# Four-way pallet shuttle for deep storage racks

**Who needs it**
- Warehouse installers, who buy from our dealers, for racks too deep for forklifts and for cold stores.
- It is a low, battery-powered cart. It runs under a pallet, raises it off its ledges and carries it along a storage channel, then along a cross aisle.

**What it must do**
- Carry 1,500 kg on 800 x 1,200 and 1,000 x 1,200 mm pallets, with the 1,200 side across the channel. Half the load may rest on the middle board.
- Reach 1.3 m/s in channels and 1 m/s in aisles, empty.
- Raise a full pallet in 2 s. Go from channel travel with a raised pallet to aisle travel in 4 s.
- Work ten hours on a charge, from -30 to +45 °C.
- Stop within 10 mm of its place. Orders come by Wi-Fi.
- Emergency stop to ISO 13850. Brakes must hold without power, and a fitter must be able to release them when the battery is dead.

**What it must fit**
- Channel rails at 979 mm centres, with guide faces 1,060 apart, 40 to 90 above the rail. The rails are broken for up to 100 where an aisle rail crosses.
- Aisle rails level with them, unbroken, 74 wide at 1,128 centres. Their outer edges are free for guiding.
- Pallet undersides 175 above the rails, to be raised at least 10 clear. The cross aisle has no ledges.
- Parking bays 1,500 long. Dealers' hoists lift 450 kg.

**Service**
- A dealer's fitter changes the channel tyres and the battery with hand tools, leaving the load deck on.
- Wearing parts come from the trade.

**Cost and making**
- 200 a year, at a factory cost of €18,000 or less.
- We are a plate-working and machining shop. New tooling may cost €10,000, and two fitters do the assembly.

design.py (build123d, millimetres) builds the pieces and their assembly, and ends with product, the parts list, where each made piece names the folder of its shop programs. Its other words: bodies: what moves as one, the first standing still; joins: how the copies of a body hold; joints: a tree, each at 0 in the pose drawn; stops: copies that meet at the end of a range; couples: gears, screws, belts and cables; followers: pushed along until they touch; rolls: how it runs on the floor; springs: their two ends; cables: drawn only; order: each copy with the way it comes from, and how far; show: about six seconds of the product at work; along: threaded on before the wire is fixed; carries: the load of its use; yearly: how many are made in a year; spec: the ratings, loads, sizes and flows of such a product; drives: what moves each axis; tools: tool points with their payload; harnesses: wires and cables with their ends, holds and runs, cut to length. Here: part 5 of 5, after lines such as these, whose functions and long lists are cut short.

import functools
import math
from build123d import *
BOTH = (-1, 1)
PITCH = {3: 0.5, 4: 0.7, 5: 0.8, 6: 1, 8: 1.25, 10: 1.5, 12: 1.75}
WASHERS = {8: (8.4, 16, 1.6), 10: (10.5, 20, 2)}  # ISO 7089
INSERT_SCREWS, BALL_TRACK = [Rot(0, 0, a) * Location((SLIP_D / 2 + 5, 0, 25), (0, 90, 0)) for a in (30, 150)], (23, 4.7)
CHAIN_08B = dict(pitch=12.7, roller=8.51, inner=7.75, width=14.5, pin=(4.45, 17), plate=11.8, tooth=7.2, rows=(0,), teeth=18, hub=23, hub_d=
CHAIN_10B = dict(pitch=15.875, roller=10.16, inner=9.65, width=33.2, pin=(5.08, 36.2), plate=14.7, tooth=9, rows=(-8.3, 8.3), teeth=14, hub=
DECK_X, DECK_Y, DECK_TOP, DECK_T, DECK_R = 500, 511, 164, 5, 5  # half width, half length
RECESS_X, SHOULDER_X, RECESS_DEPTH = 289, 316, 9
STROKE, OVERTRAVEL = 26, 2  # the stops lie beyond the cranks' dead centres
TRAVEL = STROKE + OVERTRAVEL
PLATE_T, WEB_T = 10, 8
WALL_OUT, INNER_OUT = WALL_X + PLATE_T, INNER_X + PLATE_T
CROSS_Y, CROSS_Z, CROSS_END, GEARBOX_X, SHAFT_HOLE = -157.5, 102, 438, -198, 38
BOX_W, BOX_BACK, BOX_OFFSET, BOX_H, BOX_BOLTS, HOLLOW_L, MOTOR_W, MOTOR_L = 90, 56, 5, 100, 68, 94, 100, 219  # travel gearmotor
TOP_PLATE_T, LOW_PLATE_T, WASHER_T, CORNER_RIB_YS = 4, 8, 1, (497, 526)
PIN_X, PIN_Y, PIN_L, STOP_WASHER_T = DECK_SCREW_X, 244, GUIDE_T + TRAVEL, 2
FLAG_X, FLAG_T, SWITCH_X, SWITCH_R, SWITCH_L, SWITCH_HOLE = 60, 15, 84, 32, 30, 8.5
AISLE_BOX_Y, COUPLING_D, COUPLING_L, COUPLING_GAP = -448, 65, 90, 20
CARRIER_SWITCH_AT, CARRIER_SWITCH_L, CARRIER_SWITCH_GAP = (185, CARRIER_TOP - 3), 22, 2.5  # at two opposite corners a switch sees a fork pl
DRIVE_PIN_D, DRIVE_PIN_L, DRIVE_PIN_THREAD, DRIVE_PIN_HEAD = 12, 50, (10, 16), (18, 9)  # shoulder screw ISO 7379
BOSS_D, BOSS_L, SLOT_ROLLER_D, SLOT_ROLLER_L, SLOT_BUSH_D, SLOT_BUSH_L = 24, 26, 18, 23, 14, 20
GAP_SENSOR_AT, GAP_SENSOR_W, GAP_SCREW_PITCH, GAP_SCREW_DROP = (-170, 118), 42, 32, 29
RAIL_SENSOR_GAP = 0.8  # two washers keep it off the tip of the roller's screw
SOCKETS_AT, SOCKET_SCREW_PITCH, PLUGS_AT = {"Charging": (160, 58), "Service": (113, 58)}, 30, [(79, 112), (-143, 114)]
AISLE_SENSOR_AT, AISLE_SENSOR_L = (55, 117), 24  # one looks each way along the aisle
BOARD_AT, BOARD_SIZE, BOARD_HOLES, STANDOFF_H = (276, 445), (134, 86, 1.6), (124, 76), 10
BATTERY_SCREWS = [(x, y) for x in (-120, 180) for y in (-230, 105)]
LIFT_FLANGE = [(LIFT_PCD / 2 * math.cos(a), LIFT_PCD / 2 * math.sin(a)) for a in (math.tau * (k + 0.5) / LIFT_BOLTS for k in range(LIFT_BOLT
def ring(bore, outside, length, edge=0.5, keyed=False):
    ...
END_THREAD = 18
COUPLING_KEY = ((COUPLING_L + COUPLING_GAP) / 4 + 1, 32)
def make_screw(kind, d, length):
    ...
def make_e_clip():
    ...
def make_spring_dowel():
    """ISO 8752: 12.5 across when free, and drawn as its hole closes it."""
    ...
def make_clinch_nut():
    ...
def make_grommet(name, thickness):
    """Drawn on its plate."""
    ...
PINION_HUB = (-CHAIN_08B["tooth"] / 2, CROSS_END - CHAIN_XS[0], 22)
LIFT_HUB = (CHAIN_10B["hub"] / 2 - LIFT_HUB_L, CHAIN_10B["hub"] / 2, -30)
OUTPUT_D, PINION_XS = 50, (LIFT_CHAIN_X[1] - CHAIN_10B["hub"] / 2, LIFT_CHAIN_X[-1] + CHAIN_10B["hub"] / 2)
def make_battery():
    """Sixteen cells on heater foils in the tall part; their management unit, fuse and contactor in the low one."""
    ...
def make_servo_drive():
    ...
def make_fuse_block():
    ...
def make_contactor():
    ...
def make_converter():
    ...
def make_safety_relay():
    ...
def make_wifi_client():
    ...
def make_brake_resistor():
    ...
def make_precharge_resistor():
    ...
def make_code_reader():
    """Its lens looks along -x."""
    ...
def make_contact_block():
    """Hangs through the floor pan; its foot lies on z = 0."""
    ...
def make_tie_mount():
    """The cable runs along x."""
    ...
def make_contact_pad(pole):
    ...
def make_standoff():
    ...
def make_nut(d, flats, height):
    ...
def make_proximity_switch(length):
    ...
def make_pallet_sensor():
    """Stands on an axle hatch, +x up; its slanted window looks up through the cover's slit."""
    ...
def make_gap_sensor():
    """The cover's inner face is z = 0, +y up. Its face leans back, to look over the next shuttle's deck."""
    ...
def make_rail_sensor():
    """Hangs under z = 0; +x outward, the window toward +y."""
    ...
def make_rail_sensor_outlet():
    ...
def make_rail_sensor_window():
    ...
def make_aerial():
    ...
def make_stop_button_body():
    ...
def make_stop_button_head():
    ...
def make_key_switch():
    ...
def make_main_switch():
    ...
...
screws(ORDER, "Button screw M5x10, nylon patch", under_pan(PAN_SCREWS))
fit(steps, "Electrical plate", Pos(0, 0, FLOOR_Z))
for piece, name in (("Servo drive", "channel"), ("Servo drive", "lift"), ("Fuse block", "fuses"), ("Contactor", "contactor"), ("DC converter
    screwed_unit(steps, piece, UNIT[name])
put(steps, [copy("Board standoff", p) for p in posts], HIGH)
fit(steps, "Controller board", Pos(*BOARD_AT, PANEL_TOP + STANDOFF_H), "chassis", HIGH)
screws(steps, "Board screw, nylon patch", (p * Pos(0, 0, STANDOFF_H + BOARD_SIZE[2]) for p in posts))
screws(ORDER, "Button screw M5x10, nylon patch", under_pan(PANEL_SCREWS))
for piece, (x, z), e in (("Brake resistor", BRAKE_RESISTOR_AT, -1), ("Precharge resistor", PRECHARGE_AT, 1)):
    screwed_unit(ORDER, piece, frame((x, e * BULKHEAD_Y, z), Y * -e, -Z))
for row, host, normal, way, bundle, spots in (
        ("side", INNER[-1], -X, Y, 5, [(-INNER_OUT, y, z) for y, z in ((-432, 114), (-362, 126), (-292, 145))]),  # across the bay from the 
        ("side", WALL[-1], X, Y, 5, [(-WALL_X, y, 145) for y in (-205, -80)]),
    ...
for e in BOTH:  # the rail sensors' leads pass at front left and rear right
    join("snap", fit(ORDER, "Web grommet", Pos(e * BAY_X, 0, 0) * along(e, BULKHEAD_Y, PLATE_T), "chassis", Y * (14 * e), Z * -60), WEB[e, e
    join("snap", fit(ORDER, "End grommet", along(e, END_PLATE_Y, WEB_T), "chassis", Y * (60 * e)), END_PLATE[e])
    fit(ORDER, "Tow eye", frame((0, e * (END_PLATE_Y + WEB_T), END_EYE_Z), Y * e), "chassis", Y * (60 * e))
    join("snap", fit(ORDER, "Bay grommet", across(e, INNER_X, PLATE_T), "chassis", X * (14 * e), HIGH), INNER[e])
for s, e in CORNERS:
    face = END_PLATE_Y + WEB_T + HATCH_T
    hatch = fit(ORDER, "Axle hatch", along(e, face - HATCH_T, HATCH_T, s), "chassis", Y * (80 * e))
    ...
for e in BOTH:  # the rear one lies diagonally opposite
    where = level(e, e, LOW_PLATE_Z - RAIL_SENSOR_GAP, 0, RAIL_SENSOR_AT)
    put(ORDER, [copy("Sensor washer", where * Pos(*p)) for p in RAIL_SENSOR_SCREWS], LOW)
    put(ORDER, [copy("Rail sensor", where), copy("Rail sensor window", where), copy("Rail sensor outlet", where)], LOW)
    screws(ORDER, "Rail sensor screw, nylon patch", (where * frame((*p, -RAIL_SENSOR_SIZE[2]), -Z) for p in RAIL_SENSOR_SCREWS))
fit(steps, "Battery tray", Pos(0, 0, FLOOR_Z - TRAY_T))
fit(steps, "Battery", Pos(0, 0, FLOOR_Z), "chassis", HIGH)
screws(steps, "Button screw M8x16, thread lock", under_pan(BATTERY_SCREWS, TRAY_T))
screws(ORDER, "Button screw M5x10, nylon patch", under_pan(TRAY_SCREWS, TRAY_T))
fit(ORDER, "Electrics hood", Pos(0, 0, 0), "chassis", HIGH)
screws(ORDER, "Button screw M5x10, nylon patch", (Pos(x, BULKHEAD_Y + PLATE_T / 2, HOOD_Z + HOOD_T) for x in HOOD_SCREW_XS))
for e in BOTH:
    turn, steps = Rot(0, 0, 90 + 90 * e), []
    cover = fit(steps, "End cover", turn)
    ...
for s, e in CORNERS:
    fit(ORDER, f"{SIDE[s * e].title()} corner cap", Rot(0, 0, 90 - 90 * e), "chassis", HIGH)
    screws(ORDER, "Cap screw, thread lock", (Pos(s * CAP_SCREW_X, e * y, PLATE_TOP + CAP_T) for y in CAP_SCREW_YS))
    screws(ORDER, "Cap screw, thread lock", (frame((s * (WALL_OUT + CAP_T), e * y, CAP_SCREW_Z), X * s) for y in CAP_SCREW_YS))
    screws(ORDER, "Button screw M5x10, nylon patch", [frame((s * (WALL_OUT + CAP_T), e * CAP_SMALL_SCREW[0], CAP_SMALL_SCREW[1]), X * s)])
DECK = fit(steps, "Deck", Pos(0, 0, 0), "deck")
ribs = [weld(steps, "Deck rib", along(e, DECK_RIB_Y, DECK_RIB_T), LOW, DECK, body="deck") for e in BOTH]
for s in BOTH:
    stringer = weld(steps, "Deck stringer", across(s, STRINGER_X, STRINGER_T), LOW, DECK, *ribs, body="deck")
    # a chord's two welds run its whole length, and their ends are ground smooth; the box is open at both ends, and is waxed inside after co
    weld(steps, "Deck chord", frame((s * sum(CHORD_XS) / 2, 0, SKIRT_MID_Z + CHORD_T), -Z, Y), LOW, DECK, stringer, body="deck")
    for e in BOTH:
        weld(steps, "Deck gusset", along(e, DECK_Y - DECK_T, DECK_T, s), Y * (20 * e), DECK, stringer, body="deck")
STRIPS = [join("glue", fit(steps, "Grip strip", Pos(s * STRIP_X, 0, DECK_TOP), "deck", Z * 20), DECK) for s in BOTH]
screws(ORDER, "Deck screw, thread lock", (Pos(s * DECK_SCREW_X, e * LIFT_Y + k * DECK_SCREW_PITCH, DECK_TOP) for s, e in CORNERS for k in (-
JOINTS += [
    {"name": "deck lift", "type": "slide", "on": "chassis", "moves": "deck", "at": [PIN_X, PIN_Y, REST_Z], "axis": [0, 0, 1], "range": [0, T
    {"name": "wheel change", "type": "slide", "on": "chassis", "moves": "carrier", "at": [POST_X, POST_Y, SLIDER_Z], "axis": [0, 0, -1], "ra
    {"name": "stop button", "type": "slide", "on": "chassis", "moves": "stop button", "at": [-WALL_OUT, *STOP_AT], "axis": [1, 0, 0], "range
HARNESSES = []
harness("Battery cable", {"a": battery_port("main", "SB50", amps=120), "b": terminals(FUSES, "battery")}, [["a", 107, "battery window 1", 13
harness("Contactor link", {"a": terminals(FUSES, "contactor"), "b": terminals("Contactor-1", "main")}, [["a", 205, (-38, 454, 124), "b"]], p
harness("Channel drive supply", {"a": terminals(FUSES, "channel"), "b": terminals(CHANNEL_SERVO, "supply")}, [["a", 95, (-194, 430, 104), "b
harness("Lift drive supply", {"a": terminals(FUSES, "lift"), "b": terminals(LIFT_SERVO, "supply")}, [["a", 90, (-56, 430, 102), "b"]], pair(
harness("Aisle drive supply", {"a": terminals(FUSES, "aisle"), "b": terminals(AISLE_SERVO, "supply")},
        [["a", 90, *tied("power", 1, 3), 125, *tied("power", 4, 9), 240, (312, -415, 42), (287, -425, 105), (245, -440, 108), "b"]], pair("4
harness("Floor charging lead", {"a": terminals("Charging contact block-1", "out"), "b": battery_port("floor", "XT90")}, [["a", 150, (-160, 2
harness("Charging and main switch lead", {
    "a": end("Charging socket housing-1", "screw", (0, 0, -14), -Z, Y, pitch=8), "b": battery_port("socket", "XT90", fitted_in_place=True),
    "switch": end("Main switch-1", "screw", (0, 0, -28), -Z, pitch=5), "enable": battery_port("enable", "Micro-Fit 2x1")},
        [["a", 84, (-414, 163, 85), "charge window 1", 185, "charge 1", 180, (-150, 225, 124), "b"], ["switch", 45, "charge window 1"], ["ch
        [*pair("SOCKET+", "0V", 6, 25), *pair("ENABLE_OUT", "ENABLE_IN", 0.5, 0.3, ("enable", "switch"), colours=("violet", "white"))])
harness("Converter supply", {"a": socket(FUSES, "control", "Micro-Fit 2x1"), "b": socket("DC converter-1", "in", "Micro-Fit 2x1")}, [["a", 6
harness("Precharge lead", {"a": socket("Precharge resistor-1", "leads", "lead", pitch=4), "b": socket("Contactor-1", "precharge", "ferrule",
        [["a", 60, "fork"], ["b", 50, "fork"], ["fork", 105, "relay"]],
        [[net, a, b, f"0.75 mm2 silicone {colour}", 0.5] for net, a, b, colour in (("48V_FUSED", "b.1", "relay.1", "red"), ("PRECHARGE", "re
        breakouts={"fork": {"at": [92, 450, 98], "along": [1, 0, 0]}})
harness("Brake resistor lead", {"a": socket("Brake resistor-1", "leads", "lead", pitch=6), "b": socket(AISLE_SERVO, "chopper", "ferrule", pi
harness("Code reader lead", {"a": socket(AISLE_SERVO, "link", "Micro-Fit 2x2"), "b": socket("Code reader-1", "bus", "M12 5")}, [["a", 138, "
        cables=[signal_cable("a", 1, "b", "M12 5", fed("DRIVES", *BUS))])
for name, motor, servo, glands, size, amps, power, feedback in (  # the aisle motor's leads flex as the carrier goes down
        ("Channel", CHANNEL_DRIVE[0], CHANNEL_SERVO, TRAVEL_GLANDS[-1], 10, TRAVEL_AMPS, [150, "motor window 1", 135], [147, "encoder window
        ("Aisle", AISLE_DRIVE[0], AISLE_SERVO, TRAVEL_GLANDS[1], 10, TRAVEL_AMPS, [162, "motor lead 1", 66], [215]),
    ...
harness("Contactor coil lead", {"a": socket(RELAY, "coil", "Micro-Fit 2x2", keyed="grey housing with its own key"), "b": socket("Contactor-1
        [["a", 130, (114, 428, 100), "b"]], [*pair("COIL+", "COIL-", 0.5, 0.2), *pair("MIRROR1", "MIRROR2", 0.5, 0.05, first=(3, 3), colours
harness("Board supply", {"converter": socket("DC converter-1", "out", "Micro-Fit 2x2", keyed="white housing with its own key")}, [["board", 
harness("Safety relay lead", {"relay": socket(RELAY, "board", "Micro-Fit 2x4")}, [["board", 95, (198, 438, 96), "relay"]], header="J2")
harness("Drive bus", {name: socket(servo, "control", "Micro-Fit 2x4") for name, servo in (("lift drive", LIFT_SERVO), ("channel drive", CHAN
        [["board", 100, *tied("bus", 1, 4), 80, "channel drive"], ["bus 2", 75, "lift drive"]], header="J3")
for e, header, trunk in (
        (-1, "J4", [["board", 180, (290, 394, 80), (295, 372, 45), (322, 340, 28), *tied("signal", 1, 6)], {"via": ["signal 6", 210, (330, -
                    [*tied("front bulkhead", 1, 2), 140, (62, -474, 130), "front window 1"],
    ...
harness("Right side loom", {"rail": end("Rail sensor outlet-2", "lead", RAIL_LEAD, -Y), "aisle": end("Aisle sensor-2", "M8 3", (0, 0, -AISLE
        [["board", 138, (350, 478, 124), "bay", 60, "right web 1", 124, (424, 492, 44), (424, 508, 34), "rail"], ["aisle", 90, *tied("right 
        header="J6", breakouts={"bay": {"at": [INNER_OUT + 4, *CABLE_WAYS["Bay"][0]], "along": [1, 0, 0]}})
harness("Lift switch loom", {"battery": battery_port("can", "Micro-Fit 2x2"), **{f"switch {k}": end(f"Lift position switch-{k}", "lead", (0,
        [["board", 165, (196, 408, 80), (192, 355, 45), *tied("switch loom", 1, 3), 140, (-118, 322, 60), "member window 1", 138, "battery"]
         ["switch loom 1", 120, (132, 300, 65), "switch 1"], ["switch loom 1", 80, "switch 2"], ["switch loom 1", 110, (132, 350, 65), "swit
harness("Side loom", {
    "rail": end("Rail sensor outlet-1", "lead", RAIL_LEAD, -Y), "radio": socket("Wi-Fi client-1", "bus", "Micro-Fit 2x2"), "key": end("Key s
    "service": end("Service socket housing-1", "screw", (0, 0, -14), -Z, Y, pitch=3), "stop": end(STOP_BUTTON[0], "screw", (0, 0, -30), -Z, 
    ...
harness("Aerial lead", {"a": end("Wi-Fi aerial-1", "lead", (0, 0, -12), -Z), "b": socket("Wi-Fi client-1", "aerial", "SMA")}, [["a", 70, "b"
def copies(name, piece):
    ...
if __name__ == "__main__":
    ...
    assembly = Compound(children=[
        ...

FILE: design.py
        *copies("Slot roller bush", ring(DRIVE_PIN_D, SLOT_BUSH_D + 0.04, SLOT_BUSH_L, 0.2)),  # Slot roller bush
        *copies("Lap dowel", make_spring_dowel()),  # Lap dowel
        *copies("Pivot clip", make_e_clip()),  # Pivot clip
        *copies("Clinch nut", make_clinch_nut()),  # Clinch nut
        *copies("Web grommet", make_grommet("Web", PLATE_T)),  # Web grommet
        *copies("End grommet", make_grommet("End", WEB_T)),  # End grommet
        *copies("Bay grommet", make_grommet("Bay", PLATE_T)),  # Bay grommet
        *copies("Battery", make_battery()),  # Battery
        *copies("Servo drive", make_servo_drive()),  # Servo drive
        *copies("Fuse block", make_fuse_block()),  # Fuse block
        *copies("Contactor", make_contactor()),  # Contactor
        *copies("DC converter", make_converter()),  # DC converter
        *copies("Safety relay", make_safety_relay()),  # Safety relay
        *copies("Precharge resistor", make_precharge_resistor()),  # Precharge resistor
        *copies("Brake resistor", make_brake_resistor()),  # Brake resistor
        *copies("Code reader", make_code_reader()),  # Code reader
        *copies("Aisle sensor", make_aisle_sensor()),  # Aisle sensor
        *copies("Sensor nut", make_nut(18, 22, 4)),  # Sensor nut
        *copies("Wi-Fi client", make_wifi_client()),  # Wi-Fi client
        *copies("Wi-Fi aerial", make_aerial()),  # Wi-Fi aerial
        *copies("Charging contact block", make_contact_block()),  # Charging contact block
        *copies("Plus charging pad", make_contact_pad(1)),  # Plus charging pad
        *copies("Minus charging pad", make_contact_pad(-1)),  # Minus charging pad
        *copies("Tie mount", make_tie_mount()),  # Tie mount
        *copies("Board standoff", make_standoff()),  # Board standoff
        *copies("Lift position switch", make_proximity_switch(SWITCH_L)),  # Lift position switch
        *copies("Carrier switch", make_proximity_switch(CARRIER_SWITCH_L)),  # Carrier switch
        *copies("Switch nut", make_nut(8, 13, 4)),  # Switch nut
        *copies("Pallet sensor", make_pallet_sensor()),  # Pallet sensor
        *copies("Gap sensor", make_gap_sensor()),  # Gap sensor
        *copies("Rail sensor", make_rail_sensor()),  # Rail sensor
        *copies("Rail sensor window", make_rail_sensor_window()),  # Rail sensor window
        *copies("Rail sensor outlet", make_rail_sensor_outlet()),  # Rail sensor outlet
        *copies("Emergency stop button body", make_stop_button_body()),  # Emergency stop button body
        *copies("Emergency stop button head", make_stop_button_head()),  # Emergency stop button head
        *copies("Stop button nut", make_nut(22, 27, 5)),  # Stop button nut
        *copies("Key switch", make_key_switch()),  # Key switch
        *copies("Main switch", make_main_switch()),  # Main switch
        *copies("Panel nut", make_nut(16, 20, 4)),  # Panel nut
        *copies("Blanking plug", make_plug(16)),  # Blanking plug
        *copies("Shaft hole plug", make_plug(SHAFT_HOLE)),  # Shaft hole plug
        *copies("Sensor washer", ring(4.3, 9, RAIL_SENSOR_GAP, 0)),  # Sensor washer
        *copies("Charging socket housing", make_socket_housing(2, 4)),  # Charging socket housing
        *copies("Charging socket cover", make_socket_cover()),  # Charging socket cover
        *copies("Charging socket lever", make_socket_lever()),  # Charging socket lever
        *copies("Service socket housing", make_socket_housing(8, 1.6)),  # Service socket housing
        *copies("Service socket cover", make_socket_cover()),  # Service socket cover
        *copies("Service socket lever", make_socket_lever()),  # Service socket lever
        *copies("Tow eye", make_tow_eye()),  # Tow eye
        *copies("Washer", ring(8.1, 14, WASHER_T, 0)),  # Washer
        *copies("Washer M8", ring(*WASHERS[8], 0)),  # Washer M8
        *copies("Washer M10", ring(*WASHERS[10], 0)),  # Washer M10
        *copies("Stop washer", ring(8.4, 24, STOP_WASHER_T, 0)),  # Stop washer
        *copies("Nut M8", make_nut(8, 13, 6.8)),  # Nut M8
        *copies("Nut M10", make_nut(10, 16, 8.4)),  # Nut M10
        *copies("Countersunk screw M8x20, thread lock", make_screw("ISO10642", 8, 20)),  # Countersunk screw M8x20, thread lock
        *copies("Housing screw, thread lock", make_screw("ISO10642", 6, 20)),  # Housing screw, thread lock
        *copies("Hex screw M10x30, thread lock", make_screw("ISO4017", 10, 30)),  # Hex screw M10x30, thread lock
        *copies("Torque arm screw, thread lock", make_screw("ISO4017", 10, 60)),  # Torque arm screw, thread lock
        *copies("Countersunk screw M10x25, thread lock", make_screw("ISO10642", 10, 25)),  # Countersunk screw M10x25, thread lock
        *copies("Countersunk screw M12x25, thread lock", make_screw("ISO10642", 12, 25)),  # Countersunk screw M12x25, thread lock
        *copies("Jockey screw, thread lock", make_screw("ISO7380", 8, 50)),  # Jockey screw, thread lock
        *copies("Button screw M5x25, nylon patch", make_screw("ISO7380", 5, 25)),  # Button screw M5x25, nylon patch
        *copies("Button screw M8x20, thread lock", make_screw("ISO7380", 8, 20)),  # Button screw M8x20, thread lock
        *copies("Button screw M8x16, thread lock", make_screw("ISO7380", 8, 16)),  # Button screw M8x16, thread lock
        *copies("Aisle roller screw, thread lock", make_screw("ISO7380", 8, 40)),  # Aisle roller screw, thread lock
        *copies("Channel roller screw, thread lock", make_screw("ISO4762", 8, 40)),  # Channel roller screw, thread lock
        *copies("Set screw, thread lock", make_screw("ISO4026", 8, 10)),  # Set screw, thread lock
        *copies("Insert set screw, thread lock", make_screw("ISO4026", 6, 5)),  # Insert set screw, thread lock
        *copies("Deck screw, thread lock", make_screw("low head", 8, 16)),  # Deck screw, thread lock
        *copies("Cap screw, thread lock", make_screw("low head", 8, 12)),  # Cap screw, thread lock
        *copies("Button screw M5x10, nylon patch", make_screw("ISO7380", 5, 10)),  # Button screw M5x10, nylon patch
        *copies("Button screw M5x12, nylon patch", make_screw("ISO7380", 5, 12)),  # Button screw M5x12, nylon patch
        *copies("Button screw M5x16, nylon patch", make_screw("ISO7380", 5, 16)),  # Button screw M5x16, nylon patch
        *copies("Cover screw, thread lock", make_screw("ISO4762", 6, 12)),  # Cover screw, thread lock
        *copies("Screw M4x10, nylon patch", make_screw("ISO4762", 4, 10)),  # Screw M4x10, nylon patch
        *copies("Rail sensor screw, nylon patch", make_screw("ISO7380", 4, 30)),  # Rail sensor screw, nylon patch
        *copies("Socket screw, nylon patch", make_screw("ISO7380", 3, 10)),  # Socket screw, nylon patch
        *copies("Board screw, nylon patch", make_screw("ISO4762", 3, 6)),  # Board screw, nylon patch
        *copies("Keeper screw, thread lock", make_screw("ISO4762", 6, 20)),  # Keeper screw, thread lock
    ])


def made(folder, material, finish, **more):
    return {"folder": folder, "material": material, "finish": finish, **more}


def bought(name, material, finish, grams, **more):
    return {"bought": name, "material": material, "finish": finish, "grams": grams, **more}


def thread(male, d, start, run, pitch=None):
    return {"male": male, "d": d, "pitch": pitch or PITCH[d], "from": list(start), "to": list(Vector(start) + run)}


def screw_entry(kind, d, length):
    if kind == "low head":
        return bought(f"ultra-low head socket screw M{d}x{length}, 10.9", "steel", ZINC, 8, threads=[thread(True, d, (0, 0, 0), Z * -length)])
    return {"bought": f"{kind} M{d}x{length}", "finish": ZINC}


S355, S235, DC01, C45, CRMO = "structural steel S355", "mild steel S235", "steel DC01", "steel C45", "alloy steel 42CrMo4"  # the last is bought hardened and tempered
FREE_CUTTING, POM, BUSH = "free-cutting steel 11SMnPb30", "acetal (POM)", "mild steel strip with sintered bronze and PTFE lining"
ORANGE, DARK, TREAD, WHITE, ZINC, BLACKENED = "#eb9612 paint", "#5c5a56 paint", "#d6dc3c plastic", "white plastic", "zinc steel", "blackened steel"
TRAVEL_UNIT = "brushless servo gearmotor 48 V 2000 W, 97 N m at the hollow shaft of its hypoid gearbox 16:1, absolute encoder, spring brake 24 V"
LIFT_UNIT = "brushless servo gearmotor 48 V 750 W, 560 N m at the splined shaft of its high-torque planetary gearbox 320:1 with taper roller bearings, absolute encoder, spring brake 24 V"
CAM_FOLLOWER = "yoke cam follower NUTR15, hardened, roller bearing 15 x 35 x 19"
STOP_UNIT = "emergency stop button 22 mm, 32 mm head, long barrel, pull release, 2 NC, screw terminals"
CHARGING_SOCKET = "rectangular bulkhead socket size 3A, coded two-pole insert 40 A, with locking lever and cover"
SERVICE_SOCKET = "rectangular bulkhead socket size 3A, eight-pole signal insert 10 A, with locking lever and cover"
BEARINGS = {6206: "deep groove ball bearing 6206-2RS C3, 30 x 62 x 16, low-temperature grease", 6005: "deep groove ball bearing 6005-2RS C3, 25 x 47 x 12, low-temperature grease",
            20206: "self-aligning barrel roller bearing 20206, 30 x 62 x 16, with sealing rings, low-temperature grease",
            "insert": "insert ball bearing CSB206, cylindrical outer ring, locked to its shaft by two set screws, low-temperature grease",
            "flange": "self-aligning flange ball bearing SBPFL206, locked to its shaft by two set screws, low-temperature grease"}
RAIL_SENSOR = "optical rail mark sensor 24 V PNP, with lead"
CONTACTS = "two-pole charging contact block 48 V 30 A"
PANEL_THREAD = [thread(True, 16, (0, 0, -1), Z * -25, 1)]
INSERT_THREADS = [thread(False, 6, screw.position, out(screw, -5)) for screw in INSERT_SCREWS]
TRAVEL_THREADS = {hand: [thread(False, 8, (u * BOX_BOLTS / 2, v * BOX_BOLTS / 2, hand * BOX_W / 2), Z * (-hand * END_THREAD)) for u, v in CORNERS] for hand in BOTH}
PAYLOAD, SPRUNG_KG = 1500, 325  # the second is what the cranks raise in a wheel change: all but the carriers, rounded up
LIFT_TORQUE = 560  # N m, the gearbox's rating; its motor gives 2.39 x 320 x 0.8 = 612

product = {
    "name": "Four-way pallet shuttle robot",
    "yearly": 200,
    "pieces": {
        "Left side plate": made("left_side_plate", S355, ORANGE),
        "Right side plate": made("right_side_plate", S355, ORANGE),
        "Left inner plate": made("left_inner_plate", S355, ORANGE),
        "Right inner plate": made("right_inner_plate", S355, ORANGE),
        "Front cross member": made("front_cross_member", S355, ORANGE),
        "Rear cross member": made("rear_cross_member", S355, ORANGE),
        "Front bulkhead": made("front_bulkhead", S355, ORANGE),
        "Rear bulkhead": made("rear_bulkhead", S355, ORANGE),
        "End plate": made("end_plate", S355, ORANGE),
        "Motor rib": made("motor_rib", S355, ORANGE),
        "Lift strut": made("lift_strut", S355, ORANGE),
        "Torque lug": made("torque_lug", S355, ORANGE),
        "Channel torque arm": made("channel_torque_arm", S355, ZINC),
        "Aisle torque arm": made("aisle_torque_arm", S355, ZINC),
        "Switch bracket": made("switch_bracket", S355, ORANGE),
        "Sill": made("sill", S355, ORANGE),
        "Side web": made("side_web", S355, ORANGE),
        "Lift web": made("lift_web", S355, ORANGE),
        "Pin guide": made("pin_guide", S355, ORANGE),
        "Cap plate": made("cap_plate", S355, ORANGE),
        "Post bridge": made("post_bridge", S355, ORANGE),
        "Upper corner roller plate": made("upper_corner_roller_plate", S355, ORANGE),
        "Corner rib": made("corner_rib", S355, ORANGE),
        "Lower corner roller plate": made("lower_corner_roller_plate", S355, ORANGE),
        "Upper middle roller plate": made("upper_middle_roller_plate", S355, ORANGE),
        "Lower middle roller plate": made("lower_middle_roller_plate", S355, ORANGE),
        "Deck": made("deck", S355, ORANGE),  # S355MC, which bends to one thickness
        "Deck gusset": made("deck_gusset", S355, ORANGE),
        "Deck rib": made("deck_rib", S355, ORANGE),
        "Deck stringer": made("deck_stringer", S355, ORANGE),
        "Axle hatch": made("axle_hatch", S355, ORANGE),
        "Post lug": made("post_lug", S355, ZINC),
        "Floor pan": made("floor_pan", S235, DARK),
        "Battery tray": made("battery_tray", S235, DARK),
        "Electrical plate": made("electrical_plate", "aluminium 6061-T6", "aluminium"),
        "Controller board": made("controller_board", "FR4", "green plastic"),
        "Electrics hood": made("electrics_hood", "aluminium 5052-H32", "aluminium"),
        "Chain guide": made("chain_guide", POM, WHITE),
        "Upper chain guide": made("upper_chain_guide", POM, WHITE),
        "Cover buffer": made("cover_buffer", "rubber EPDM", "black rubber"),
        "Grip strip": bought("solid EPDM strip 80 x 1.5, sold by the metre, cut to 1006 long", "rubber EPDM", "#3f3f41 rubber", 145),
        "Lift block": made("lift_block", "wear steel 450 HB", BLACKENED),
        "End cover": made("end_cover", DC01, DARK),
        "Right corner cap": made("right_corner_cap", DC01, DARK),
        "Left corner cap": made("left_corner_cap", DC01, DARK),
        "Top pad": made("top_pad", S235, DARK),
        "Channel wheel hub": made("channel_wheel_hub", C45, "#444446 paint"),
        "Aisle wheel hub": made("aisle_wheel_hub", "aluminium 6061-T6", "aluminium"),
        "Channel tyre": made("channel_tyre", "rubber", TREAD),  # polyurethane rubber, 93 Shore A
        "Aisle tyre": made("aisle_tyre", "rubber", TREAD),  # polyurethane rubber, 93 Shore A
        "Hub disc": made("hub_disc", FREE_CUTTING, ZINC),
        "Spacer ring": made("spacer_ring", FREE_CUTTING, ZINC),
        "Idler spacer": made("idler_spacer", FREE_CUTTING, ZINC),
        "Keyed spacer": made("keyed_spacer", FREE_CUTTING, ZINC),
        "Roller sleeve": made("roller_sleeve", FREE_CUTTING, ZINC),
        "Bearing housing": made("bearing_housing", S355, ZINC),
        "Channel axle": made("channel_axle", CRMO, BLACKENED),
        "Cross shaft": made("cross_shaft", CRMO, BLACKENED),
        "Aisle axle": made("aisle_axle", CRMO, BLACKENED),
        "Aisle half shaft": made("aisle_half_shaft", CRMO, BLACKENED),
        "Front lift shaft": made("front_lift_shaft", CRMO, BLACKENED),
        "Rear lift shaft": made("rear_lift_shaft", CRMO, BLACKENED),
        "Crank": made("crank", CRMO, BLACKENED),
        "Crank keeper": made("crank_keeper", CRMO, BLACKENED),
        "Crank pin": made("crank_pin", CRMO, BLACKENED),
        "Arm pivot": made("arm_pivot", CRMO, BLACKENED),
        "Channel guide roller": made("channel_guide_roller", POM, WHITE),
        "Aisle guide roller": made("aisle_guide_roller", POM, WHITE),
        "Jockey roller": made("aisle_guide_roller", POM, WHITE),
        "Lift bearing block": made("lift_bearing_block", S355, ZINC),
        "Guide pin": made("guide_pin", CRMO, BLACKENED),
        "Thin shim": made("thin_shim", "stainless steel 304", "stainless steel"),
        "Thick shim": made("thick_shim", "stainless steel 304", "stainless steel"),
        "Switch flag": made("switch_flag", S235, ZINC),
        "Carrier plate": made("carrier_plate", S355, DARK),
        "Left fork plate": made("left_fork_plate", S355, DARK),
        "Right fork plate": made("right_fork_plate", S355, DARK),
        "Carrier slider": made("carrier_slider", S355, DARK),
        "Left lap plate": made("left_lap_plate", S355, DARK),
        "Right lap plate": made("right_lap_plate", S355, DARK),
        "Drive pin boss": made("drive_pin_boss", S355, DARK),
        "Carrier beam": made("carrier_beam", "wear steel 450 HB", DARK),
        "Carrier post": made("carrier_post", C45, BLACKENED),
        "Return spring": made("return_spring", "spring steel", BLACKENED),
        "Roller arm": made("roller_arm", "wear steel 450 HB", BLACKENED),
        "Arm bush": made("arm_bush", "phosphor bronze", "bronze"),
        "Slot roller": made("slot_roller", CRMO, BLACKENED),
        "Deck chord": made("deck_chord", S355, ORANGE),
        "Bearing 6206 inner ring": bought(BEARINGS[6206], "bearing steel 100Cr6", "steel", 65),
        "Bearing 6206 outer ring": bought(BEARINGS[6206], "bearing steel 100Cr6", "steel", 135),
        "Bearing 6005 inner ring": bought(BEARINGS[6005], "bearing steel 100Cr6", "steel", 27),
        "Bearing 6005 outer ring": bought(BEARINGS[6005], "bearing steel 100Cr6", "steel", 53),
        "Bearing 20206 inner ring": bought(BEARINGS[20206], "bearing steel 100Cr6", "steel", 70),
        "Bearing 20206 outer ring": bought(BEARINGS[20206], "bearing steel 100Cr6", "steel", 145),
        "Bearing insert inner ring": bought(BEARINGS["insert"], "bearing steel 100Cr6", "steel", 125, threads=INSERT_THREADS),
        "Bearing insert outer ring": bought(BEARINGS["insert"], "bearing steel 100Cr6", "steel", 135),
        "Flange bearing inner ring": bought(BEARINGS["flange"], "bearing steel 100Cr6", "steel", 125, threads=INSERT_THREADS),
        "Flange bearing housing": bought(BEARINGS["flange"], "steel", ZINC, 275),
        "Bearing 6201 inner ring": {"bought": "BEARING 6201"},
        "Bearing 6201 outer ring": {"bought": "BEARING 6201"},
        "Parallel key 32": bought("parallel key DIN6885 A 8 x 7 x 32, steel C45", C45, "bright steel", 13),
        "Parallel key 45": bought("parallel key DIN6885 B 8 x 7 x 45, steel C45", C45, "bright steel", 20),
        "Parallel key 56": bought("parallel key DIN6885 A 10 x 8 x 56, steel C45", C45, "bright steel", 34),
        "Parallel key 63": bought("parallel key DIN6885 A 8 x 7 x 63, steel C45", C45, "bright steel", 27),
        "Parallel key 90": bought("parallel key DIN6885 A 8 x 7 x 90, steel C45", C45, "bright steel", 38),
        "Circlip 25": bought("shaft circlip DIN 471 25 x 1.2, groove 23.9 x 1.3", "spring steel", "blackened spring steel", 1.9, flexible=True),
        "Circlip 30": bought("shaft circlip DIN 471 30 x 1.5, groove 28.6 x 1.6", "spring steel", "blackened spring steel", 3.2, flexible=True),
        "Circlip 62": bought("bore circlip DIN 472 62 x 2, groove 65 x 2.15", "spring steel", "blackened spring steel", 11.2, flexible=True),
        "Guide bush": bought("wrapped composite bush 18 x 20 x 20", BUSH, "tin-plated steel", 9),
        "Guide mount": bought("rubber-metal bush 20 x 32 x 20, bonded between steel sleeves", "natural rubber", "black rubber", 45),
        "Torque bush": bought("rubber-metal bush 10 x 25 x 40, bonded between steel sleeves", "natural rubber", "black rubber", 65),
        "Travel sprocket": bought("sprocket 08B-1, 18 teeth, hub both sides, bore 30, keyway 8, hardened teeth", C45, "steel", 330),
        "Travel pinion": bought("sprocket 08B-1, 18 teeth, hub one side, bore 30, keyway 8, tapped M8, hardened teeth", C45, "steel", 450, threads=[thread(False, 8, (CHAIN_08B["hub_d"] / 2, 0, PINION_HUB[2]), X * -6.5)]),
        "Lift sprocket": bought("sprocket 10B-2, 14 teeth, long hub, bore 35, two keyways 10, tapped M8, hardened teeth", C45, "steel", 800, threads=[thread(False, 8, (CHAIN_10B["hub_d"] / 2, 0, LIFT_HUB[2]), X * -6.2)]),
        "Lift pinion": bought("sprocket 10B-2, 14 teeth, hub both sides, spline ISO 14 8 x 32 x 38, hardened teeth", C45, "steel", 630),
        "Jaw coupling": bought("jaw coupling size 28, 160 N m, cold-grade spider, bores 30, keyways 8", "aluminium", "aluminium", 620, threads=[thread(False, 8, (COUPLING_D / 2, 0, COUPLING_L / 2 + u * COUPLING_KEY[0]), X * -14) for u in BOTH]),
        "Drive chain": bought("roller chain 08B-1, simplex, 34 pitches", "steel", "grey steel", 300),
        "Pair chain": bought("roller chain 08B-1, simplex, 46 pitches", "steel", "grey steel", 410),
        "Front lift chain": bought("roller chain 10B-2, duplex, 82 pitches", "steel", "grey steel", 2370),
        "Rear lift chain": bought("roller chain 10B-2, duplex, 30 pitches", "steel", "grey steel", 870),
        "Channel gearmotor": bought(TRAVEL_UNIT + ", left hand", "aluminium", "black paint", 11500, threads=TRAVEL_THREADS[-1]),
        "Channel gearmotor output": bought(TRAVEL_UNIT + ", left hand", "steel", "steel", 700),
        "Aisle gearmotor": bought(TRAVEL_UNIT + ", right hand", "aluminium", "black paint", 11500, threads=TRAVEL_THREADS[1]),
        "Aisle gearmotor output": bought(TRAVEL_UNIT + ", right hand", "steel", "steel", 700),
        "Lift gearmotor": bought(LIFT_UNIT, "steel", "black paint", 14000, threads=[thread(False, 10, (*p, 0), Z * -20) for p in LIFT_FLANGE]),
        "Lift gearmotor output": bought(LIFT_UNIT, "steel", "steel", 1400, threads=[thread(False, 8, (0, 0, PINION_XS[1] - 0.5), Z * (1 - END_THREAD))]),
        "Cam follower hub": bought(CAM_FOLLOWER, "bearing steel 100Cr6", "steel", 27),
        "Cam follower roller": bought(CAM_FOLLOWER, "bearing steel 100Cr6", "steel", 72),
        "Crank pin circlip": bought("shaft circlip DIN 471 15 x 1, groove 14.3 x 1.1", "spring steel", "blackened spring steel", 0.7, flexible=True),
        "Arm drive pin": bought("shoulder screw ISO 7379 12 x 50, M10, class 12.9, with thread lock", CRMO, "ground steel", 68, threads=[thread(True, DRIVE_PIN_THREAD[0], (0, 0, 0), Z * -DRIVE_PIN_THREAD[1])]),
        "Slot roller bush": bought("wrapped composite bush 12 x 14 x 20", BUSH, "tin-plated steel", 6),
        "Lap dowel": bought("slotted spring pin 12 x 26, heavy duty, ISO 8752", "spring steel", "blackened steel", 15),
        "Pivot clip": {"bought": "DIN6799 12"},
        "Clinch nut": {"bought": "CLINCH M4"},
        "Web grommet": bought("grommet strip for 10 mm plate, cut to 73 long", "rubber EPDM", "black rubber", 2),
        "End grommet": bought("grommet strip for 8 mm plate, cut to 225 long", "rubber EPDM", "black rubber", 6),
        "Bay grommet": bought("grommet strip for 10 mm plate, cut to 127 long", "rubber EPDM", "black rubber", 4),
        "Battery": bought("LiFePO4 battery 48 V 60 Ah for cold stores: insulated, 120 W heater, BMS protection, thermistors, fuse, contactor with enable loop, CAN and two switched charge inputs", "steel", "#24466e paint", 27000, threads=[thread(False, 8, (*p, 0), Z * 16) for p in BATTERY_SCREWS]),
        "Servo drive": bought("servo drive 48 V, 60 A, 120 A peak, CANopen, safe torque off, potential-free brake contact with suppressor, brake chopper", "aluminium", "dark grey paint", 450),
        "Fuse block": bought("fuse block 80 V with return bar: slow main fuse 100 A, slow fuses 70, 70, 30 and 5 A", "PA6-GF30 V0", "black plastic", 380),
        "Contactor": bought("DC contactor 48 V 100 A, coil 24 V 4 W with suppressor, mirror contact, fused precharge terminals", "PA6-GF30 V0", "grey plastic", 330),
        "DC converter": bought("DC converter 48 V to 24 V, 100 W", "aluminium", "aluminium", 260),
        "Safety relay": bought("two-channel safety relay 24 V, five safety contacts 60 V 2 A, monitored manual reset, feedback loop", "PC V0", "yellow plastic", 220),
        "Precharge resistor": bought("aluminium-housed resistor 100 ohm 50 W, with leads", "aluminium", "aluminium", 50),
        "Brake resistor": bought("aluminium-housed braking resistor 1.8 ohm 80 W, 2 kW for 2 s, fail-open winding, thermostat that opens at 100 C, with leads", "aluminium", "aluminium", 180),
        "Code reader": bought("Data Matrix positioning camera 24 V 4 W, CANopen, five-pole M12 socket", "aluminium", "black paint", 160),

        "Aisle sensor": bought("time-of-flight obstacle sensor M18 x 1, 24 V PNP, 4 m, M8 socket", "PBT-GF30", "#e8343c plastic", 25, threads=[thread(True, 18, (0, 0, -1), Z * (1 - AISLE_SENSOR_L), 1)]),
        "Sensor nut": bought("panel nut M18 x 1", "brass", "nickel", 6, threads=[thread(False, 18, (0, 0, 0), Z * 4, 1)]),
        "Wi-Fi client": bought("Wi-Fi to CAN gateway 24 V 3 W, for an outside aerial", "aluminium", "black paint", 140),
        "Wi-Fi aerial": bought("dome antenna 2.4 and 5 GHz with coax lead", "ASA", "black plastic", 120),
        "Charging contact block": bought(CONTACTS, "PA6-GF30", "black plastic", 170),
        "Plus charging pad": bought(CONTACTS, "brass", "brass", 35),
        "Minus charging pad": bought(CONTACTS, "brass", "brass", 35),
        "Tie mount": bought("bonded saddle 16 x 16 for ties to 5 mm", "PA6", "white plastic", 1),
        "Board standoff": bought("threaded board pillar, M3, 10 high", "brass", "brass", 2.2, threads=[thread(True, 3, (0, 0, 0), Z * -6), thread(False, 3, (0, 0, STANDOFF_H), Z * -6)]),
        "Lift position switch": bought("inductive proximity switch M8 x 1, 24 V PNP, 2 mm, with lead", "stainless steel 303", "stainless steel", 12, threads=[thread(True, 8, (0, 0, 0), Z * SWITCH_L, 1)]),
        "Carrier switch": bought("inductive proximity switch M8 x 1, 24 V PNP, 4 mm, short barrel, with lead", "stainless steel 303", "stainless steel", 9, threads=[thread(True, 8, (0, 0, 0), Z * CARRIER_SWITCH_L, 1)]),
        "Switch nut": {"bought": "ISO4035 M8x1"},
        "Pallet sensor": bought("laser distance sensor 24 V PNP, 2 m, M8 socket", "ABS", "black plastic", 45),
        "Gap sensor": bought("radar distance sensor 24 V PNP, 8 m, M8 socket", "PBT-GF30", "#27b074 plastic", 90, threads=[thread(False, 5, (u * GAP_SCREW_PITCH / 2, -GAP_SCREW_DROP, 0), Z * -10) for u in BOTH]),
        "Rail sensor": bought(RAIL_SENSOR, "ABS", "#e02a2a plastic", 70),
        "Rail sensor window": bought(RAIL_SENSOR, "acrylic", "#3a3a38 plastic", 1),
        "Rail sensor outlet": bought(RAIL_SENSOR, "ABS", "black plastic", 2),
        "Emergency stop button body": bought(STOP_UNIT, "PA6", "black plastic", 30, threads=[thread(True, 22, (0, 0, -1), Z * -29, 1.5)]),
        "Emergency stop button head": bought(STOP_UNIT, "PA6", "#e8343c plastic", 9),
        "Stop button nut": bought("panel nut M22 x 1.5", "PA6", "grey plastic", 2, threads=[thread(False, 22, (0, 0, 0), Z * 5, 1.5)]),
        "Key switch": bought("key switch 16 mm, manual, automatic and sprung reset, two contacts 24 V 1 A, with key, screw terminals", "zinc", "chrome", 40, threads=PANEL_THREAD),
        "Main switch": bought("lockable rotary main switch 16 mm, 60 V 6 A, screw terminals", "PA6", "black plastic", 30, threads=PANEL_THREAD),
        "Panel nut": bought("panel nut M16 x 1", "brass", "nickel", 5, threads=[thread(False, 16, (0, 0, 0), Z * 4, 1)]),
        "Blanking plug": bought("snap-in plug for a 16 mm inspection hole", "LDPE", "#e8343c plastic", 2),
        "Shaft hole plug": bought("snap-in plug for a 38 mm hole", "LDPE", "black plastic", 7),
        "Sensor washer": {"bought": "ISO7089 M4"},
        "Charging socket housing": bought(CHARGING_SOCKET, "zinc", "#d2d2d2 paint", 55),
        "Charging socket cover": bought(CHARGING_SOCKET, "zinc", "#d2d2d2 paint", 15),
        "Charging socket lever": bought(CHARGING_SOCKET, "steel", "#e0700e paint", 8),
        "Service socket housing": bought(SERVICE_SOCKET, "zinc", "#d2d2d2 paint", 55),
        "Service socket cover": bought(SERVICE_SOCKET, "zinc", "#d2d2d2 paint", 15),
        "Service socket lever": bought(SERVICE_SOCKET, "steel", "#e0700e paint", 8),
        "Tow eye": bought("forged eye bolt, grade 8, short M10 stud, 10 kN", "alloy steel 42CrMo4", ZINC, 50, threads=[thread(True, 10, (0, 0, 0), Z * -PLATE_T)]),
        "Washer": bought("shim washer DIN 988 8 x 14 x 1", "steel", ZINC, 0.8),
        "Washer M8": {"bought": "ISO7089 M8"},
        "Washer M10": {"bought": "ISO7089 M10"},
        "Stop washer": bought("large washer 8.4 x 24 x 2, ISO 7093", "steel", ZINC, 6),
        "Nut M8": {"bought": "ISO4032 M8"},
        "Nut M10": {"bought": "ISO4032 M10"},
        **{name: screw_entry(*size) for name, size in SCREWS.items()},
    },
    "bodies": BODIES,
    "joins": JOINS,
    "joints": sorted(JOINTS, key=lambda joint: joint["on"] != "chassis"),
    "couples": COUPLES,
    "springs": SPRINGS,
    "followers": [  # above level the cranks raise the deck, below it they press the carriers down; one of the four rollers is named
        {"joint": "deck lift", "between": [LIFT_BLOCK[1, 1], FOLLOWER[1, 1]], "toward": -1},
        {"joint": "wheel change", "between": [BEAM[1], FOLLOWER[1, 1]], "toward": -1}],
    "stops": [  # each is at all four corners, and one is named
        {"joint": "deck lift", "at": 0, "between": [LIFT_BLOCK[1, 1], GUIDE[1, 1]]},
        {"joint": "deck lift", "at": TRAVEL, "between": DECK_STOP[1, 1]},
        {"joint": "wheel change", "at": 0, "between": [SLIDER[1, 1], BRIDGE[1, 1]]},
        {"joint": "wheel change", "at": TRAVEL, "between": [SLIDER[1, 1], POST[1, 1]]}],
    "drives": [
        {"joint": "channel travel", "by": CHANNEL_DRIVE, "rated": 97, "peak": 200, "speed": 1150, "brake": True},
        {"joint": "aisle travel", "by": AISLE_DRIVE, "rated": 97, "peak": 200, "speed": 1100, "brake": True},
        {"joint": "lift", "by": LIFT_DRIVE, "rated": LIFT_TORQUE, "peak": 700, "speed": 56, "brake": True}],
    "rolls": {"along": [0, 1, 0], "wheels": CHANNEL_WHEELS, "driven_by": CHANNEL_WHEELS[0][0]},  # four are driven, and it also rolls along x on the aisle wheels
    "tools": [{"on": DECK, "at": [0, 0, DECK_TOP - RECESS_DEPTH], "payload_kg": PAYLOAD}],
    "carries": [{"on": STRIPS, "newtons": round(PAYLOAD * 9.81)}],
    "harnesses": HARNESSES,
    # Supply rails; power wires are silicone, which stays supple in the cold: 16 mm2 bears 100 A, 10 mm2 75 A, 4 mm2 42 A
    #   The main switch closes the enable loop of the battery's own contactor; with it off, nothing outside the pack is live.
    #   48 V: battery, Battery cable, main fuse (100 A), Contactor link, contactor, and one fuse for each servo drive (70, 70, 30 A).
    #   The precharge resistor lies across the contactor behind a contact of the safety relay. The board closes the contactor, by its coil's return, once the drives report a full bus.
    #   48 V, 5 A: fuse block, Converter supply, DC converter.
    #   24 V, 2.7 A of the converter's 4.2: Board supply, a 5 A fuse, then eight branch fuses in holders: brakes 2 A, drive logic with code reader 1.5 A, safety relay 1 A,
    #   Wi-Fi client with battery and key 0.5 A, and four groups of sensors at 0.375 A, so that a shorted lead costs only its own group. 3.3 V is made on the board.
    #   Charging, 58 V, 25 A: floor pads or side socket, each to an input that the battery keeps dead until a charger answers.
    #   The battery heats its cells to 5 C, from the charger or from itself. What it can't take back in braking, the aisle drive's chopper burns for the whole bus, from 60 V.
    # Drivers and inputs
    #   Each gearmotor has its own servo drive: phases by its motor lead, encoder and spring brake by its second lead.
    #   A brake (24 V, 0.8 A) opens only through two contacts in series: the safety relay's (BRAKE_FEED) and its drive's.
    #   The drives take orders by CAN: channel and lift by the Drive bus (J3), aisle by the Front loom (J4), from which the bus goes on to the code reader.
    #   Pallet and gap sensors, and the carrier switches that must both be on for channel travel: Front loom (J4), Rear loom (J5). Rail and aisle sensors: Side loom (J8), Right side loom (J6).
    #   Lift position switches and the battery's CAN: Lift switch loom (J7). Wi-Fi client, service socket and key switch: Side loom (J8).
    #   The stop button opens both channels of the safety relay, whose five contacts cut both STO lines, the contactor's coil, the precharge path and the brakes' feed.
    #   The braking resistor's thermostat lies in that relay's own supply (Front loom). The board also drops the contactor when the pack reports current with no axis moving.
    #   Rescue: 24 V from a hand-held pack on pin 4, 5 or 6 of the service socket (1 is 0 V, 2 and 3 are CAN) opens the channel, aisle or lift brake through a diode,
    #   past every fuse, relay and drive. The shuttle then rolls, with its pallet, on a pull of about 0.5 kN.
    #   Only the key's reset contact arms the relay again, and only while the contactor's mirror contact is shut. There is no fan.
    "cables": [  # the cords that keep the socket covers
        {"d": 1.2, "finish": "grey plastic", "through": [["chassis", [-WALL_OUT - 4, y + 5, z + 16], [-1, 0, 0.4]], ["chassis", [-WALL_OUT - 46, y + 4, z + 22], [-0.4, 0, -1]], ["chassis", [-WALL_OUT - 44, y, z - 4], [1, 0, -1]]]}
        for y, z in SOCKETS_AT.values()],
    "order": ORDER,
    "show": [
        {"move": {"channel travel": 360}, "seconds": 1.3},
        {"move": {"lift": 90}, "seconds": 1.2},
        {"move": {"channel travel": 0}, "seconds": 1.3},
        {"move": {"lift": -90}, "seconds": 2},
        {"move": {"aisle travel": 540}, "seconds": 1.3},
        {"move": {"lift": 0}, "seconds": 1.2}],
    "spec": {
        "size": [1054, 1361, 166],
        "grams": 350000,
        "volts": 48, "watts": 270, "run_hours": 10, "celsius": [-30, 45],  # watts: the mean over a shift; at -30 C the heater takes 60 more, and a charge lasts 8 hours
        "work": [{"drive": "lift", "by": "motor", "out": joint, "travel": STROKE, "newtons": round(kg * 9.81), "rated": 1000 * LIFT_TORQUE}
                 for joint, kg in (("deck lift", PAYLOAD), ("wheel change", PAYLOAD + SPRUNG_KG))]},
}
